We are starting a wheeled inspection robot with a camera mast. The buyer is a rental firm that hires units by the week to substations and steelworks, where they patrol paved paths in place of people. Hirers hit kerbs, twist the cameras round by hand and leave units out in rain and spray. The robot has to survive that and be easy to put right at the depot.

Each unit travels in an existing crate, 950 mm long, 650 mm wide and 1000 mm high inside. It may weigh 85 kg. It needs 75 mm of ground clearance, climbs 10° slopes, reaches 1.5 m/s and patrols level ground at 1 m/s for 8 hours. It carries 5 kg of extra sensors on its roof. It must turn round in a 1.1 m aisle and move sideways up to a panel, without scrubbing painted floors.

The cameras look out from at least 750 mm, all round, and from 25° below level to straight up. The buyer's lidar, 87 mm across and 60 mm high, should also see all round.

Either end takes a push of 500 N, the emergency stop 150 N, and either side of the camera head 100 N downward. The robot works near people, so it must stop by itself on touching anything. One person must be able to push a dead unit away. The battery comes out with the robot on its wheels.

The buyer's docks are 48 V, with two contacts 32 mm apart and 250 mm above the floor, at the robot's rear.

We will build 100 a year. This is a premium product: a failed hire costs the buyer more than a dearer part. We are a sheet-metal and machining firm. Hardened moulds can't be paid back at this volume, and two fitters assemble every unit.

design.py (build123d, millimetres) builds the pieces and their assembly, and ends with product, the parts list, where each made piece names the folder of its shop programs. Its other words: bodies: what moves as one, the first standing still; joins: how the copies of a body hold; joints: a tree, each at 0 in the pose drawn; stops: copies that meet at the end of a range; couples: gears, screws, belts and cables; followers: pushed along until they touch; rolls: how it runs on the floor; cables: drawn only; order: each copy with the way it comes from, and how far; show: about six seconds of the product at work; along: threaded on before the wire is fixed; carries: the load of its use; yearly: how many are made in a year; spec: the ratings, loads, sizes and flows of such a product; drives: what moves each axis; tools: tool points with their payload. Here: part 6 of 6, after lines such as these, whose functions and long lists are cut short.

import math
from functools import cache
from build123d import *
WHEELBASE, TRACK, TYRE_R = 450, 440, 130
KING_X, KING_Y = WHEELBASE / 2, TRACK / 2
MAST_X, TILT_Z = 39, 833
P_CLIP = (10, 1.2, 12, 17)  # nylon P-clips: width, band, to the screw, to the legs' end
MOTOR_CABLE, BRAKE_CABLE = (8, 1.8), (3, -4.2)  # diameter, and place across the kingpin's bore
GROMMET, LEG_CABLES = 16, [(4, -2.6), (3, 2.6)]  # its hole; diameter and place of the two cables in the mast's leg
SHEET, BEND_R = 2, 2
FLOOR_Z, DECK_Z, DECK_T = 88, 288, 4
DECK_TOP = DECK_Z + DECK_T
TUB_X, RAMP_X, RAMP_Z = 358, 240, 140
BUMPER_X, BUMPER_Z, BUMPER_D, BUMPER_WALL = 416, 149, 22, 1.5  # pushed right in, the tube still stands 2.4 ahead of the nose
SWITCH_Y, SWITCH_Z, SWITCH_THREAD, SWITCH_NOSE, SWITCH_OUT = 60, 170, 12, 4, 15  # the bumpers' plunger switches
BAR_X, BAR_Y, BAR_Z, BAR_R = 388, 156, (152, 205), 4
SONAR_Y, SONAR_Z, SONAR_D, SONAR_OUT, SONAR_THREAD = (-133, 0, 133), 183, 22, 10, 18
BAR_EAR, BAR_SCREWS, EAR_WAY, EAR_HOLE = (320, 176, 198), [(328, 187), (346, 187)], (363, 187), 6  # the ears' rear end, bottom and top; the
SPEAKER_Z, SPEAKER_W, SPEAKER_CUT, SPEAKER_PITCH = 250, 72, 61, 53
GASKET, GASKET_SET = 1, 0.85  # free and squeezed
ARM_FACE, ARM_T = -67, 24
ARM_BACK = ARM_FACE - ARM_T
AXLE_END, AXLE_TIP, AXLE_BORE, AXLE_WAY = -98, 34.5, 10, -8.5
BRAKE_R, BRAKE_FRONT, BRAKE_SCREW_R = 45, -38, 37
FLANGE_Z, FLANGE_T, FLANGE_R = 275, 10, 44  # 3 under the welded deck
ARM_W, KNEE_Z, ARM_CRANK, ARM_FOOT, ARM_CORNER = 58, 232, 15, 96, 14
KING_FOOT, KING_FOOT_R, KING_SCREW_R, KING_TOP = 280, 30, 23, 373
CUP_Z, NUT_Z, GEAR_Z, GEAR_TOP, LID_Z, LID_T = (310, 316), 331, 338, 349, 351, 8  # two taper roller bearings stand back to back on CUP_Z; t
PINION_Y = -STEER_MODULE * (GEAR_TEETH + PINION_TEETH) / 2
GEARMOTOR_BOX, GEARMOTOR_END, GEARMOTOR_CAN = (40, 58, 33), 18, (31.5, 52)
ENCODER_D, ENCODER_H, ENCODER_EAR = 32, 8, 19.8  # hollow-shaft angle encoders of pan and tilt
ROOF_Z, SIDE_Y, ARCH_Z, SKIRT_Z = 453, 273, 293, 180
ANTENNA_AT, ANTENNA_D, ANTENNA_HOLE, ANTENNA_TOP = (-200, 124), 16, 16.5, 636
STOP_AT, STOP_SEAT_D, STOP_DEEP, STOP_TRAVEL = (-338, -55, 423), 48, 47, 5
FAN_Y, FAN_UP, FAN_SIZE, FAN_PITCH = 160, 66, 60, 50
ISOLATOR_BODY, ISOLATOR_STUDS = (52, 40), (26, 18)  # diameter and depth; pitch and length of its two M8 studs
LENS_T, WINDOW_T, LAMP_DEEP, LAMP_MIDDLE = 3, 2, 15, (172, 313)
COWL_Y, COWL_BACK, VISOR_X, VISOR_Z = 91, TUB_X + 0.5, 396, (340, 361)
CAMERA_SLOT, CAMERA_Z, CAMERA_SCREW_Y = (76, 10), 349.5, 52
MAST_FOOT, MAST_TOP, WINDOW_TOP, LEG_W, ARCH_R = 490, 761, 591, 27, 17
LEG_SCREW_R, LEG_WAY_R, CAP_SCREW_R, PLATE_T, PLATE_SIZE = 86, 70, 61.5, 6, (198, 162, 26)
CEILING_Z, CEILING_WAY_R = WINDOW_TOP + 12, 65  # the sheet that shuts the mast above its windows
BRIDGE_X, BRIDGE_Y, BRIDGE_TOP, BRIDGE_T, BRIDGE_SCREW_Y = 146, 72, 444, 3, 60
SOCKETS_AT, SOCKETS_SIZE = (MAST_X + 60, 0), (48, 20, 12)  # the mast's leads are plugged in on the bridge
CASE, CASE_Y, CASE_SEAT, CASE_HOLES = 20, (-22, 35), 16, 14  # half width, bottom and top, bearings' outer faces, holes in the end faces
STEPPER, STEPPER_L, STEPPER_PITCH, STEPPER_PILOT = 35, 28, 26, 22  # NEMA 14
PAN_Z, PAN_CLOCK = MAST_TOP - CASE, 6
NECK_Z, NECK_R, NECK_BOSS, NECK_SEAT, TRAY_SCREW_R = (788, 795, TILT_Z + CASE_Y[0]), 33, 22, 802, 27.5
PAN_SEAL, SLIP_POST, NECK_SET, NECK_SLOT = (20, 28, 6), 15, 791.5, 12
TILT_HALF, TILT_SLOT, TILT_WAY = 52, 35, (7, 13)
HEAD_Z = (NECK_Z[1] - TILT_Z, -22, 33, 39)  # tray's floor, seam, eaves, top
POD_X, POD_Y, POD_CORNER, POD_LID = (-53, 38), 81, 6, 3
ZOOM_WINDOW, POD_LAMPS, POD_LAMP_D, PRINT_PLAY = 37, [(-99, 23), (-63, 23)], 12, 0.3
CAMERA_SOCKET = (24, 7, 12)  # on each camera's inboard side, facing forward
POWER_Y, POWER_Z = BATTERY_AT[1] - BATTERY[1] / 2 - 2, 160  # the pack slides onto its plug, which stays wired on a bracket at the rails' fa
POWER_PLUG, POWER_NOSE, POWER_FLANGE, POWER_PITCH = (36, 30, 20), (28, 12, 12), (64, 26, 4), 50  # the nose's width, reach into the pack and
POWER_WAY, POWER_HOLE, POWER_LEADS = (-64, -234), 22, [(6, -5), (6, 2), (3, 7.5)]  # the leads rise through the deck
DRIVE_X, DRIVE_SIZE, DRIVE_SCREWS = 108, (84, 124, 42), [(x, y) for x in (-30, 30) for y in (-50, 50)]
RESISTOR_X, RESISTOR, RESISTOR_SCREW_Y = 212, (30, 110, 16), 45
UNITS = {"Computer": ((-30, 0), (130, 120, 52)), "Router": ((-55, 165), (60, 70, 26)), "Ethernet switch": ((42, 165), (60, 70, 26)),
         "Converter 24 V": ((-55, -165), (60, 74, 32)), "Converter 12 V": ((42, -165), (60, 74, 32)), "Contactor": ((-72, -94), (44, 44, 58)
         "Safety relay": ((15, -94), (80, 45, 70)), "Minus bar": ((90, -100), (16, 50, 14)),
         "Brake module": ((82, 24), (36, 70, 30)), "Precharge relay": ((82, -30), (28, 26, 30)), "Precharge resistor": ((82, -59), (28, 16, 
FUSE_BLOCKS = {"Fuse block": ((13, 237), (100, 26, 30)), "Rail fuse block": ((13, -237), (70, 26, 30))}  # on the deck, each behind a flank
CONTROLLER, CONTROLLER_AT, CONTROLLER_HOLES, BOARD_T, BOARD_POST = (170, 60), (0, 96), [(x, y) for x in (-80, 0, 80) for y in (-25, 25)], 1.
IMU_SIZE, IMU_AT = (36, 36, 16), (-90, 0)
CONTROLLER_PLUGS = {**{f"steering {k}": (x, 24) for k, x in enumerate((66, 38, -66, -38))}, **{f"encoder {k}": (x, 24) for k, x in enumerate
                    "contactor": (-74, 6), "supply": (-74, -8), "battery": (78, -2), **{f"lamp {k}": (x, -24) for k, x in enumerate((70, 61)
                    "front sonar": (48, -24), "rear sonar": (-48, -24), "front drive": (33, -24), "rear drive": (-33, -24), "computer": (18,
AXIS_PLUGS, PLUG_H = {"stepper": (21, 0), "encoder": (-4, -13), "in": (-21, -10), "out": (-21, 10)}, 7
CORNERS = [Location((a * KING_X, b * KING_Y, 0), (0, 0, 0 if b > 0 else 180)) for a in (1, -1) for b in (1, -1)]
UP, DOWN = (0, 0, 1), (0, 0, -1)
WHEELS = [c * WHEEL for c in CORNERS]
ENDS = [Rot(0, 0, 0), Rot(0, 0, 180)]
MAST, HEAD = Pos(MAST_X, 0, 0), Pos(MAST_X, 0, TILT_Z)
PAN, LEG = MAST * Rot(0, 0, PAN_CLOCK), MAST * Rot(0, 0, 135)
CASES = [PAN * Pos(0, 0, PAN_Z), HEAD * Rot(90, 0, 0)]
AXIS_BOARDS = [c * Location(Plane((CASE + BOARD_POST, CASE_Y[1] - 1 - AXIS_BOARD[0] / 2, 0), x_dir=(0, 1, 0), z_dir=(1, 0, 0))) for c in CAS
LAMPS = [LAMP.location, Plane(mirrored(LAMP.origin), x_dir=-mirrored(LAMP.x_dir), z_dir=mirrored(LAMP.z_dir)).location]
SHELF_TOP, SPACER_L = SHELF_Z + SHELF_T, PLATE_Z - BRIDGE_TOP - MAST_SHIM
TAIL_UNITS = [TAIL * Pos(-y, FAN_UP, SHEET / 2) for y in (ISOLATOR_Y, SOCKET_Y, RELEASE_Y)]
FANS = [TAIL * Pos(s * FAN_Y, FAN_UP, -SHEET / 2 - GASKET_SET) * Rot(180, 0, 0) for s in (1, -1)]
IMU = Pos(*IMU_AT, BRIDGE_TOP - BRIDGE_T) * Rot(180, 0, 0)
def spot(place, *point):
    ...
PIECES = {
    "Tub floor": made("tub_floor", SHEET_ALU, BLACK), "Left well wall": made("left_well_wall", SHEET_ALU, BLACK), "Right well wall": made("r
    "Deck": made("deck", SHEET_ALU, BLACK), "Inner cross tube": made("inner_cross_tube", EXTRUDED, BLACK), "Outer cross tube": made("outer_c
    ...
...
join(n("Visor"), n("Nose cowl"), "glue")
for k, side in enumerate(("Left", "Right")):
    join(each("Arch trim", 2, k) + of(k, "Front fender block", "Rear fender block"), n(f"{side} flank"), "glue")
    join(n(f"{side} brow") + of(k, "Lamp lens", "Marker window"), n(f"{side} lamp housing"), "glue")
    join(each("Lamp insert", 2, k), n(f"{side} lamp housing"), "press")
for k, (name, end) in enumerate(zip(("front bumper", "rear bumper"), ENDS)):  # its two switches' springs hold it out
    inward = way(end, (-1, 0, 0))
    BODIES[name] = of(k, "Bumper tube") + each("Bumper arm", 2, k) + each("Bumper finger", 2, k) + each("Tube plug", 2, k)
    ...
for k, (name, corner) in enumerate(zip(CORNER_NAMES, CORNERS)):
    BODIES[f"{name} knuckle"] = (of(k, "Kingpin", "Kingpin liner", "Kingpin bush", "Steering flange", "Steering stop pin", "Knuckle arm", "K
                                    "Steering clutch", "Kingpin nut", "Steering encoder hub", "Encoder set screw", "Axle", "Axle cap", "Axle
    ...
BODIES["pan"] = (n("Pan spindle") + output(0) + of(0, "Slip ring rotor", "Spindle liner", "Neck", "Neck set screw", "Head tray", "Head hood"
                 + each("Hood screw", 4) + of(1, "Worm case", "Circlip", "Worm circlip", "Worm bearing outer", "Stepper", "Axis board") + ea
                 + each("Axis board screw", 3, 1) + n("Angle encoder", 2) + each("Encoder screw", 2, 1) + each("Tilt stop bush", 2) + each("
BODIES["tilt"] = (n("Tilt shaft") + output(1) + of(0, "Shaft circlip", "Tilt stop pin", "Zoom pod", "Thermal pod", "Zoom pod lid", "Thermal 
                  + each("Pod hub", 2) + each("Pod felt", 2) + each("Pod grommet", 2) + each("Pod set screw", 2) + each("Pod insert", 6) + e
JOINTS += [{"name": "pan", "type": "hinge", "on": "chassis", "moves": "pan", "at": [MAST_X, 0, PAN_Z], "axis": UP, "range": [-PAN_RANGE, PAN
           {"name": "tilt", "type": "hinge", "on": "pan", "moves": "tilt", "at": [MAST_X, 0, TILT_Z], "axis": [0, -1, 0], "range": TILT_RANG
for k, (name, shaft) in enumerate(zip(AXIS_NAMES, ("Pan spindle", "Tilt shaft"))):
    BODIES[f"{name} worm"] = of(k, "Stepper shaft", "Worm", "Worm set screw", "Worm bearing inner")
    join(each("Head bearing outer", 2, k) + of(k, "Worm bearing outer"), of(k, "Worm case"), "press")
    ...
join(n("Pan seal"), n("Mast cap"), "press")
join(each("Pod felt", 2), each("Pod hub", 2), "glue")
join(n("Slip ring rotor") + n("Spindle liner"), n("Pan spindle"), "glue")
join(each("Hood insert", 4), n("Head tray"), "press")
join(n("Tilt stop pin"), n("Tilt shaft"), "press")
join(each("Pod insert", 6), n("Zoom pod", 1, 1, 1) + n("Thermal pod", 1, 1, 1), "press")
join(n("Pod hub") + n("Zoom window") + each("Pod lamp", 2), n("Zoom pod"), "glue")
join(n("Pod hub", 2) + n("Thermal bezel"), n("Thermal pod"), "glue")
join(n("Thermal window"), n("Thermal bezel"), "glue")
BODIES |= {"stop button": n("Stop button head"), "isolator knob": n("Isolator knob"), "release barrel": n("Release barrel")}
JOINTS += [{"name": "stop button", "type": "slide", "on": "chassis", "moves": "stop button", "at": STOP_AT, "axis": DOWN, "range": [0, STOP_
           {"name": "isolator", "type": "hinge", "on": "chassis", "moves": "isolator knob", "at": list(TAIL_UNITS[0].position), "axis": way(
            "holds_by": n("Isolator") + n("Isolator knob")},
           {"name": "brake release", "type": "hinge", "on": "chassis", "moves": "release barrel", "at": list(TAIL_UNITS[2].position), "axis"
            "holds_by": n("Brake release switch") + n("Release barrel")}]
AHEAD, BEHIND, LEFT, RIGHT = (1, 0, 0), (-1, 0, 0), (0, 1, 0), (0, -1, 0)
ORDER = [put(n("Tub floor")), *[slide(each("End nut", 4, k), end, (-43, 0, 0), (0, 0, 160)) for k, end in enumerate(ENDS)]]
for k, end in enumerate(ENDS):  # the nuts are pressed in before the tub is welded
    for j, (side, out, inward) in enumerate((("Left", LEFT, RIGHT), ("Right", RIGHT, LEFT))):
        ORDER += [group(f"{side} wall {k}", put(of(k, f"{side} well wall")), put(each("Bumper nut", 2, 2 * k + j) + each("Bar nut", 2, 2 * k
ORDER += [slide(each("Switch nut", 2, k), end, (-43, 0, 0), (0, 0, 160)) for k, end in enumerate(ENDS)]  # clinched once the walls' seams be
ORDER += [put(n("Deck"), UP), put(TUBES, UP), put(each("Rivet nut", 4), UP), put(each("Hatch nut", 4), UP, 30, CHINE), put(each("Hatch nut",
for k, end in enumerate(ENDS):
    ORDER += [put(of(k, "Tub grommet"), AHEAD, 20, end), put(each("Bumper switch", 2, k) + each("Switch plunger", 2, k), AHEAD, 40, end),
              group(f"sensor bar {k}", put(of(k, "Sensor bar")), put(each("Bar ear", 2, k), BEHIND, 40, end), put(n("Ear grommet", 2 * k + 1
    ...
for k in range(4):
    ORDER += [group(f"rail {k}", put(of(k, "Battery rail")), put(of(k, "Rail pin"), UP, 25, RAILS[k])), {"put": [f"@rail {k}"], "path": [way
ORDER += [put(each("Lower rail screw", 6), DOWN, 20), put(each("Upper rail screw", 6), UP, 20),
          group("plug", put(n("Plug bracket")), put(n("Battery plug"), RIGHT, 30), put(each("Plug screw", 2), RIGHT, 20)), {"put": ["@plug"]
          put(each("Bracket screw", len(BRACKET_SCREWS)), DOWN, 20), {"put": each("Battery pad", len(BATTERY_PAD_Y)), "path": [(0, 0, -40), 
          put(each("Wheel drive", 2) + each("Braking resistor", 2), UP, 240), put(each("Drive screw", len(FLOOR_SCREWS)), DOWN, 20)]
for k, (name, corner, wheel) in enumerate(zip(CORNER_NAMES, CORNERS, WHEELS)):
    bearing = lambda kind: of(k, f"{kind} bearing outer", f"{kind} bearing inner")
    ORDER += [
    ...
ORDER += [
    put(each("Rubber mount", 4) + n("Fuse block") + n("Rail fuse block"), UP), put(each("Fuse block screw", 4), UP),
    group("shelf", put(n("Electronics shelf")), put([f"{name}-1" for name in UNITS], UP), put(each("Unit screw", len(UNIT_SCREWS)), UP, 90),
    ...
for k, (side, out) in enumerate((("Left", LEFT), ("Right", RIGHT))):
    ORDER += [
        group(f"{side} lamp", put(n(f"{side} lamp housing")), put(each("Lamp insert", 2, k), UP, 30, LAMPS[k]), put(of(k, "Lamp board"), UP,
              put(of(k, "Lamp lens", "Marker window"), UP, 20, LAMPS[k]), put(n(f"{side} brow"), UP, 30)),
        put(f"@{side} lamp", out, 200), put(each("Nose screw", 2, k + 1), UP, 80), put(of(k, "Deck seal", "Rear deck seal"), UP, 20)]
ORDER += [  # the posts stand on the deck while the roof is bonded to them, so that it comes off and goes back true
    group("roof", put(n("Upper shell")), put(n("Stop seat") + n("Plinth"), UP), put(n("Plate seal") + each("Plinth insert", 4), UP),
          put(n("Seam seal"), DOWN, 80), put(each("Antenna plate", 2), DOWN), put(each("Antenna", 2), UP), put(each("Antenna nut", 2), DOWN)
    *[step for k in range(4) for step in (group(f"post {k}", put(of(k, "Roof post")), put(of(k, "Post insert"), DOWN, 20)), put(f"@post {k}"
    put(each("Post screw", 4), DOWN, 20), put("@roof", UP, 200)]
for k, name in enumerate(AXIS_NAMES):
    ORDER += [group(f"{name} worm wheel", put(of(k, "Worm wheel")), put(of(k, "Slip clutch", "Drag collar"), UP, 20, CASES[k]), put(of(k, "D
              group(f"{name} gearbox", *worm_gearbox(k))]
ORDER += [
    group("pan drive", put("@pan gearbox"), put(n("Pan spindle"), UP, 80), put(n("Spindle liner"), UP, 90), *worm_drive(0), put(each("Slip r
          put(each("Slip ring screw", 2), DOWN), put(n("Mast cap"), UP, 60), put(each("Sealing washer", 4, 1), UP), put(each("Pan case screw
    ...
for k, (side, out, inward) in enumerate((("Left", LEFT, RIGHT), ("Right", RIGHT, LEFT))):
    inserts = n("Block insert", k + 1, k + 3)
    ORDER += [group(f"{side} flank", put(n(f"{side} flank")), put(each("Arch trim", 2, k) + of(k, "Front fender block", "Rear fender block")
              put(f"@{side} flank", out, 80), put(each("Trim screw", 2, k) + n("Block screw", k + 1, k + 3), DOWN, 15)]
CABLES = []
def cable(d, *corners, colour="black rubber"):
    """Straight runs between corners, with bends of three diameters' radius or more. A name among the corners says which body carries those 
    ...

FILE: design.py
def port(name, along=0):
    """A socket on top of a unit on the shelf or the deck."""
    (x, y), (l, w, h) = (UNITS | FUSE_BLOCKS)[name]
    z = (SHELF_TOP if name in UNITS else DECK_TOP) + h + 5
    return (x + along, y, z) if l >= w else (x, y + along, z)


def plug(name):
    x, y = CONTROLLER_PLUGS[name]
    return (CONTROLLER_AT[0] + x, CONTROLLER_AT[1] + y, SHELF_TOP + BOARD_POST + BOARD_T + PLUG_H)


def rise(socket, z):
    return [socket, (*socket[:2], z)]


def drop(socket, z):
    return rise(socket, z)[::-1]


def on(place, *points):
    return [spot(place, *p) for p in points]


RED, ORANGE, BLUE, GREY_LEAD = "red rubber", "orange rubber", "blue rubber", "grey rubber"
FUSES, RAIL_FUSES, DRIVE_TOP, DRIVE_PLUG = "Fuse block", "Rail fuse block", FLOOR_Z + SHEET + DRIVE_SIZE[2] + 10, DRIVE_SIZE[0] / 2 - 14
tail_back = lambda k, y, depth: on(TAIL_UNITS[k], (0, y, -depth), (0, y, -depth - 30))
pack = lambda k, z: [(-POWER_PLUG[0] / 2, y := POWER_WAY[1] + POWER_LEADS[k][1], POWER_Z), *rise((POWER_WAY[0], y, POWER_Z), z)]
stud = lambda s: on(TAIL_UNITS[0], *[(s * ISOLATOR_STUDS[0] / 2, 0, -ISOLATOR_BODY[1] - ISOLATOR_STUDS[1] - out) for out in (0, 25)])
mast_socket = lambda y, top: (SOCKETS_AT[0], y, BRIDGE_TOP + (SOCKETS_SIZE[2] + 5) * top)
cable(6, *pack(1, 308), (-46, -204, 354), (-40, -118, 390), (-18, 198, 360), *drop(port(FUSES, -39), 372), colour=RED)
cable(6, *pack(0, 358), (-34, -216, 358), *drop(port("Minus bar", -20), 358))
cable(3, *pack(2, 304), (2, -202, 368), (56, -128, 370), (62, -64, 368), (56, -20, 353), (56, 56, 353), *drop(plug("battery"), 353), colour=GREY_LEAD)
cable(6, *rise(port("Minus bar", 4), 372), (100, -50, 372), (134, -42, 372), (134, -42, 230), *drop((DRIVE_X - DRIVE_PLUG, -37, DRIVE_TOP), 190))
cable(6, *rise(port("Minus bar", -12), 412), (40, -60, 412), (-134, -42, 412), (-134, -42, 230), *drop((DRIVE_PLUG - DRIVE_X, -37, DRIVE_TOP), 190))
cable(5, *rise(port("Minus bar", 14), 386), (84, 0, 386), *drop(port(FUSES, 27), 386))
cable(6, *rise(port(FUSES, -27), 344), (-160, 130, 378), (-220, 76, 384), *stud(1)[::-1], colour=RED)
cable(6, *stud(-1), (-186, 96, 424), (-130, 118, 416), *drop(port(FUSES, -18), 346), colour=RED)
cable(6, *rise(port(FUSES, -9), 404), (0, 160, 412), (-50, -30, 412), *drop(port("Contactor", 14), 412), colour=RED)
cable(6, *rise(port("Contactor", 7), 405), (40, -70, 405), (126, -30, 405), (126, -30, 230), *drop((DRIVE_X - DRIVE_PLUG, -30, DRIVE_TOP), 190), colour=ORANGE)
cable(6, *rise(port("Contactor", -14), 405), (-70, -40, 405), (-126, -30, 405), (-126, -30, 230), *drop((DRIVE_PLUG - DRIVE_X, -30, DRIVE_TOP), 190), colour=ORANGE)
cable(4, *rise(port(FUSES, 13), 398), (-25, -40, 398), *drop(port("Converter 24 V", 20), 398), colour=RED)
cable(4, *rise(port(FUSES, 20), 398), (62, -40, 398), *drop(port("Converter 12 V", 24), 398), colour=RED)
cable(5, *tail_back(1, 0, 24), (-170, 15, 388), (-100, 25, 388), *drop(port(FUSES, -1), 388), colour=RED)
cable(5, (-TUB_X - GASKET_SET, 0, SPEAKER_Z), (-250, 0, SPEAKER_Z), (-250, 0, 380), (-170, 22, 380), (-100, 32, 380), *drop(port(FUSES, 6), 380), colour=RED)
cable(3, *tail_back(2, 3, 40), (-250, -58, 410), (-170, -20, 402), (-60, 0, 402), *drop(port(FUSES, 34), 402), colour=RED)
cable(3, *tail_back(2, -3, 40), (-250, -52, 410), (-170, -34, 402), (-20, -34, 402), *drop(port("Safety relay", -5), 402), colour=GREY_LEAD)
cable(3, *tail_back(2, 0, 40), (-234, -82, 414), (-166, -44, 398), *drop(port("Brake module", -14), 374), colour=RED)
cable(2.5, *on(TAIL_UNITS[1], (6, 0, -24), (6, 0, -44), (6, -22, -44)), *on(TAIL_UNITS[2], (-6, -22, -56), (-6, 0, -56), (-6, 0, -40)), colour=RED)  # from the key to the held switch, and back
cable(3, *rise(port("Safety relay", 25.5), 406), (74, -12, 362), *drop(port("Brake module", -22), 362), colour=RED)
cable(3, *rise(port(FUSES, 39), 338), (54, 80, 398), *drop(port("Precharge relay", -8), 370), colour=RED)
cable(3, *rise(port("Precharge relay", 8), 362), *drop(port("Precharge resistor", 8), 362), colour=RED)
cable(3, *rise(port("Precharge resistor", -8), 354), (-84, -74, 388), *drop(port("Contactor"), 388), colour=ORANGE)
cable(3, *rise(port("Safety relay", 29), 416), (86, -64, 362), *drop(port("Precharge relay"), 362), colour=GREY_LEAD)
cable(4, *rise(port("Converter 24 V", -20), 372), *drop(port(RAIL_FUSES, -24), 372), colour=RED)
cable(4, *rise(port("Converter 12 V", -20), 372), *drop(port(RAIL_FUSES, -10), 372), colour=RED)
cable(4, *rise(port(RAIL_FUSES, -17), 396), (-105, -130, 396), (-105, 50, 396), *drop(plug("supply"), 396), colour=RED)
cable(4, *rise(port("Contactor", -7), 414), (-60, -50, 414), (-60, 50, 414), *drop(plug("contactor"), 400), colour=ORANGE)
for k, (unit_name, along) in enumerate((("Computer", -45), ("Router", -22), ("Ethernet switch", -24), ("Safety relay", 22))):
    cable(3, *rise(port(RAIL_FUSES, 7 * k - 3), 400), (10 + 7 * k, -150, 405 + 3 * k), *drop(port(unit_name, along), 405 + 3 * k), colour=RED)
cable(4, *rise(port("Safety relay", -29), 420), *drop(spot(Pos(0, -14, 0), *port("Contactor")), 420), colour=GREY_LEAD)  # coil, mirror contact and the 24 V for the second pole
cable(3, *rise((*STOP_AT[:2], STOP_AT[2] - STOP_DEEP), 360), (-290, -42, 360), (-250, -14, 390), (-170, -14, 408), (-20, -42, 408), *drop(port("Safety relay"), 408), colour=GREY_LEAD)
cable(3, *rise(port("Computer", -10), 404), *drop(port("Safety relay", -11), 404), colour=GREY_LEAD)
cable(4, *rise(port("Computer", 30), 402), *drop(port("Ethernet switch", -14), 402), colour=BLUE)
cable(4, *rise(port("Router", 22), 372), *drop(port("Ethernet switch", 22), 372), colour=BLUE)
cable(3, *rise(port("Computer", 20), 392), *drop(plug("computer"), 392), colour=GREY_LEAD)
cable(3, *rise(port("Computer", -36), 390), *drop(spot(IMU, 0, 0, IMU_SIZE[2] + 5), 390), colour=GREY_LEAD)
cable(3.5, (VISOR_X - 27, 0, CAMERA_Z), (330, 0, CAMERA_Z), (280, 0, 392), (150, -14, 392), (40, -14, 392), *drop(port("Computer", 40), 392))
cable(3, (TUB_X - 33, 0, SPEAKER_Z), (250, 0, SPEAKER_Z), (250, 0, 384), (150, 8, 384), *drop(port("Computer", 48), 384))
cable(4, *rise((MAST_X, 0, MAST_FOOT), 420), (70, -12, 420), (70, -12, 477), *drop(mast_socket(-12, True), 477), colour=BLUE)
for y, along in ((-12, -4), (0, 8)):
    cable(4, *rise(mast_socket(y, False), 407), (70 + y, 60, 407), *drop(port("Ethernet switch", along), 407), colour=BLUE)
cable(3, *rise(mast_socket(12, False), 392), *drop(plug("head"), 392), colour=GREY_LEAD)
for k, s in enumerate((1, -1)):
    x, y = ANTENNA_AT
    cable(3, *rise((x, s * y, ROOF_Z - 14), 424), (x + 25, 150 + 5 * s, 410), *drop(port("Router", 5 * s), 410))
    cable(3, *on(LAMPS[k], (0, 0, -LAMP_DEEP - 6), (0, 0, -LAMP_DEEP - 45)), (300, s * 112, 336), *([(205, 112, 336)] if s > 0 else [(255, -60, 336), (205, 104, 336)]), (120, 108 + 4 * s, 350), *drop(plug(f"lamp {k}"), 350))
    cable(2.5, *on(FANS[k], (-s * FAN_SIZE / 2, 0, 12), (-s * 50, 0, 12)), (-300, -s * 104, 336), *([(-205, 104, 336)] if s < 0 else [(-255, -60, 336), (-205, 112, 336)]), (-120, 108 + 4 * s, 350), *drop(plug(f"fan {k}"), 350))
    end, name = ENDS[k], ("front", "rear")[k]
    cable(3, *rise((s * (DRIVE_X - DRIVE_PLUG), 30, DRIVE_TOP), 190), (s * 126, 30, 230), (s * 126, 30, 362), (s * 110, 68, 362), *drop(plug(f"{name} drive"), 362), colour=GREY_LEAD)
    cable(3, *on(end, (BAR_X - 18, 0, SONAR_Z), (300, 0, SONAR_Z), (240, s * 15, SONAR_Z + 20), (240, s * 15, 356)), (s * 120, 42, 356), (s * 105, 76, 356), *drop(plug(f"{name} sonar"), 356), colour=GREY_LEAD)
    for y in SONAR_Y[::2]:  # the outer sensors hang on the middle one
        cable(2.5, *on(end, (BAR_X - 18, y, SONAR_Z), (EAR_WAY[0] - 1, y, SONAR_Z), (EAR_WAY[0], 0.75 * y, EAR_WAY[1]), (EAR_WAY[0], y / 3, EAR_WAY[1]), (BAR_X - 14, y / 6, SONAR_Z),
                       (BAR_X - 14, math.copysign(SONAR_THREAD / 2, y), SONAR_Z)), colour=GREY_LEAD)
    cable(3, *on(end, (TUB_X - 24, SWITCH_Y, SWITCH_Z), (310, SWITCH_Y, SWITCH_Z), (310, 2 - SWITCH_Y, SWITCH_Z), (TUB_X - 24, 2 - SWITCH_Y, SWITCH_Z)), colour=GREY_LEAD)
    cable(3, *on(end, (TUB_X - 24, -2 - SWITCH_Y, SWITCH_Z), (255, -2 - SWITCH_Y, SWITCH_Z), (255, -52, 366), (240, -8, 366), (170, -8, 398)), (s * 100, -20, 402), *drop(port("Safety relay", 5 + 5 * k), 402), colour=GREY_LEAD)
    cable(4, *rise((s * (DRIVE_X - DRIVE_PLUG), -10, DRIVE_TOP), 190), (s * 126, -10, 230), (s * 126, -10, 408), (s * 60, -30, 408), *drop(port("Safety relay", 17 - 34 * k), 408), colour=GREY_LEAD)
    cable(5, *on(end, *rise((RESISTOR_X, 0, FLOOR_Z + SHEET + RESISTOR[2]), 170), *drop((DRIVE_X + DRIVE_PLUG, 0, DRIVE_TOP), 170)))
BRAKE_LANES = [[(216, 110, 412), (146, 44, 370), (22, 362)], [(228, -146, 406), (164, -58, 390), (-6, 362)],
               [(-218, 110, 426), (-118, 14, 402), (14, 366)], [(-216, -110, 412), (-110, 0, 412), (6, 362)]]
for k, (name, corner, wheel) in enumerate(zip(CORNER_NAMES, CORNERS, WHEELS)):
    a, b = [math.copysign(1, v) for v in tuple(corner.position)[:2]]
    knuckle, can = f"{name} knuckle", KING_Y + PINION_Y + GEARMOTOR_END - GEARMOTOR_BOX[1] - GEARMOTOR_CAN[1] - 2.4
    top, under, stripped, loop = KING_TOP + 25, FLANGE_Z - 2, AXLE_WAY - 16, AXLE_END - 3 * MOTOR_CABLE[0]
    to_drive = lambda x, y: ["chassis", *on(corner, (x, 0, top), (x, y - KING_Y, top), (x, y - KING_Y, 205)), *drop((a * (DRIVE_X + DRIVE_PLUG), b * y, DRIVE_TOP), 205)]
    *run, (along, low) = BRAKE_LANES[k]
    to_module = lambda x: ["chassis", *on(corner, (x, 0, top), (x, -50, top)), *run, *drop(port("Brake module", along), low)]
    (d, x), (thin, side) = MOTOR_CABLE, BRAKE_CABLE
    back, face = ARM_BACK - P_CLIP[1] - d / 2, ARM_FACE + P_CLIP[1] + thin / 2
    cable(d, knuckle, *on(corner, (0, stripped, TYRE_R), (0, loop, TYRE_R), (0, loop, 165), (0, back, 205), (0, back, under), (x, 0, under)), *to_drive(x, 38), colour=ORANGE)
    cable(thin, knuckle, *on(corner, (0, face, TYRE_R + BRAKE_R), (side, face, 205), (side, face, KNEE_Z + 3), (side, face + ARM_CRANK, FLANGE_Z + 1), (side, 0, FLANGE_Z + 1)), *to_module(side))
    for y in (-2.3, 0, 2.3):
        cable(2.2, knuckle, *on(wheel, (-1.2, y, stripped), (-1.2, y, AXLE_WAY + 2), (44, y, AXLE_WAY + 2)), colour=ORANGE)
    cable(3, knuckle, *on(wheel, (1.7, 0, stripped), *[(*p, AXLE_WAY - 1.5) for p in ((1.7, 0), (26, 0), (26, 26), (-32, 26), (-32, 7))]), colour=GREY_LEAD)
    motor_z, lane = LID_Z + LID_T + GEARMOTOR_BOX[2] / 2, ([(a * 190, 68), (a * 160, 100)] if b > 0 else [(a * 204, -52), (a * 200, 60), (a * 160, 106)])
    cable(3.5, (a * KING_X, b * can, motor_z), (a * KING_X, b * 68, motor_z), *[(x, y, motor_z) for x, y in lane], *drop(plug(f"steering {k}"), motor_z))
    cable(2.5, (a * (KING_X - 17.5), b * (KING_Y - 7.5), 363), (a * 188, b * (KING_Y - 16), 363), (a * 186, 98 + 3 * b, 363), (a * 120, 104 + 3 * b, 363), *drop(plug(f"encoder {k}"), 363), colour=GREY_LEAD)
SLIP_FOOT = PAN_Z - CASE - SLIP_POST - 30
axis_plug = lambda k, name, out=0: spot(AXIS_BOARDS[k], *AXIS_PLUGS[name], BOARD_T + PLUG_H + out)
leg = lambda k: [(*spot(LEG, r, LEG_CABLES[k][1], 0)[:2], z) for r, z in ((40, 424), (40, 448), (LEG_WAY_R, 470), (LEG_WAY_R, 505), (CEILING_WAY_R, WINDOW_TOP - 5), (CEILING_WAY_R, WINDOW_TOP + 30))]
slack = lambda y: [*rise(mast_socket(y, True), 477), (70, y, 477), (70, y, 424)]
cable(4, *slack(0), *leg(0), *drop((MAST_X, 0, SLIP_FOOT), SLIP_FOOT - 25), colour=BLUE)
cable(3, *slack(12), *leg(1), *on(CASES[0], (0, 40, -80), (47, -4, -60)), axis_plug(0, "in", 11), axis_plug(0, "in"), colour=GREY_LEAD)
cable(2.5, axis_plug(0, "out"), axis_plug(0, "out", 9), *on(CASES[0], (44, -20, -40), (30, -8, -82), (6, 0, -82), (6, 0, SLIP_FOOT - PAN_Z)), colour=GREY_LEAD)
for k, (body, case) in enumerate(zip(("chassis", "pan"), CASES)):
    cable(2.5, body, *on(case, (-42, 27, -STEPPER / 2), (-42, 27, -26), (45, 26, -26)), axis_plug(k, "stepper", 8.4), axis_plug(k, "stepper"))
    cable(2, body, *on(case, (ENCODER_D / 2, 4, -25), (44, 4, -25)), axis_plug(k, "encoder", 7.4), axis_plug(k, "encoder"), colour=GREY_LEAD)
SLOT_Z, ROTOR_TOP = NECK_SEAT + 5, SLIP_FOOT + 43
cable(2.5, "pan", *on(MAST, (0, 2, ROTOR_TOP), (0, 2, SLOT_Z), (0, 25, SLOT_Z), (34, 22, SLOT_Z), (46, 12, SLOT_Z + 5)), axis_plug(1, "in", 9), axis_plug(1, "in"), colour=GREY_LEAD)
in_pod = lambda y, z, far, end: [(0, y, z), (20, y, z), (20, y, far), (-12, y, far), (-24, y, end), (POD_X[0] + POD_LID + CAMERA_SOCKET[2], y, end)]

cable(3, "pan", *on(MAST, (0, -1.5, ROTOR_TOP), (0, -1.5, SLOT_Z), (0, -TILT_SLOT, SLOT_Z), (-30, -TILT_SLOT, SLOT_Z)),
      "tilt", *on(HEAD, (-30, -TILT_SLOT, -1.5), (0, -TILT_SLOT, -1.5), *in_pod(-60, -1.5, -20, -6)), colour=BLUE)
cable(2.5, "tilt", *on(HEAD, *in_pod(-60, 2, 17, 6)[::-1], *in_pod(63, 2, -14, 0)), colour=GREY_LEAD)
for y, z in POD_LAMPS:
    cable(1.5, "tilt", *on(HEAD, (0, (y - POD_Y) / 2, 17), (0, (y - POD_Y) / 2, z), (14, y, z), (POD_X[1] - 12, y, z)))

steer = lambda *angles: {f"{name} steering": a for name, a in zip(CORNER_NAMES, angles)}
product = {
    "name": "Four-wheel-steered inspection robot with camera mast", "yearly": 100,
    "pieces": PIECES, "bodies": BODIES, "joins": JOINS, "joints": JOINTS, "stops": STOPS, "followers": FOLLOWERS, "couples": COUPLES, "drives": DRIVES, "order": ORDER, "cables": CABLES,
    "rolls": {"along": [1, 0, 0], "wheels": [[f"{name} wheel", f"Tyre-{k + 1}"] for k, name in enumerate(CORNER_NAMES)]},
    "tools": [{"on": "Zoom pod-1", "at": [MAST_X + POD_X[1], -POD_Y, TILT_Z], "payload_kg": 0.2}],
    "carries": [{"on": ["Upper shell-1"], "newtons": 50}],  # 5 kg of optional sensors
    "show": [{"move": {"roll": 500}, "light": True, "seconds": 1.5}, {"move": {"pan": 120, "tilt": 45}, "seconds": 1.2}, {"move": {"pan": -90, "tilt": -25}, "seconds": 1.5},
             {"move": steer(-46, 46, 46, -46), "seconds": 0.8}, {"move": steer(90, 90, 90, 90) | {"pan": 0, "tilt": 0}, "seconds": 1.2}, {"move": steer(0, 0, 0, 0), "seconds": 0.8}],
    "spec": {"grams": 68000, "size": [2 * BUMPER_X + BUMPER_D, 2 * SIDE_Y, TILT_Z + HEAD_Z[3]], "volts": 48, "watts": 135, "run_hours": 8,
             "loads": [{"on": "Bumper tube-1", "newtons": 500, "way": BEHIND, "at": [BUMPER_X, 0, BUMPER_Z]}, {"on": "Stop button-1", "newtons": 150, "way": DOWN, "at": STOP_AT},
                       {"on": "Zoom pod-1", "newtons": 100, "way": DOWN, "at": [MAST_X, -POD_Y, TILT_Z + 34]}]}}
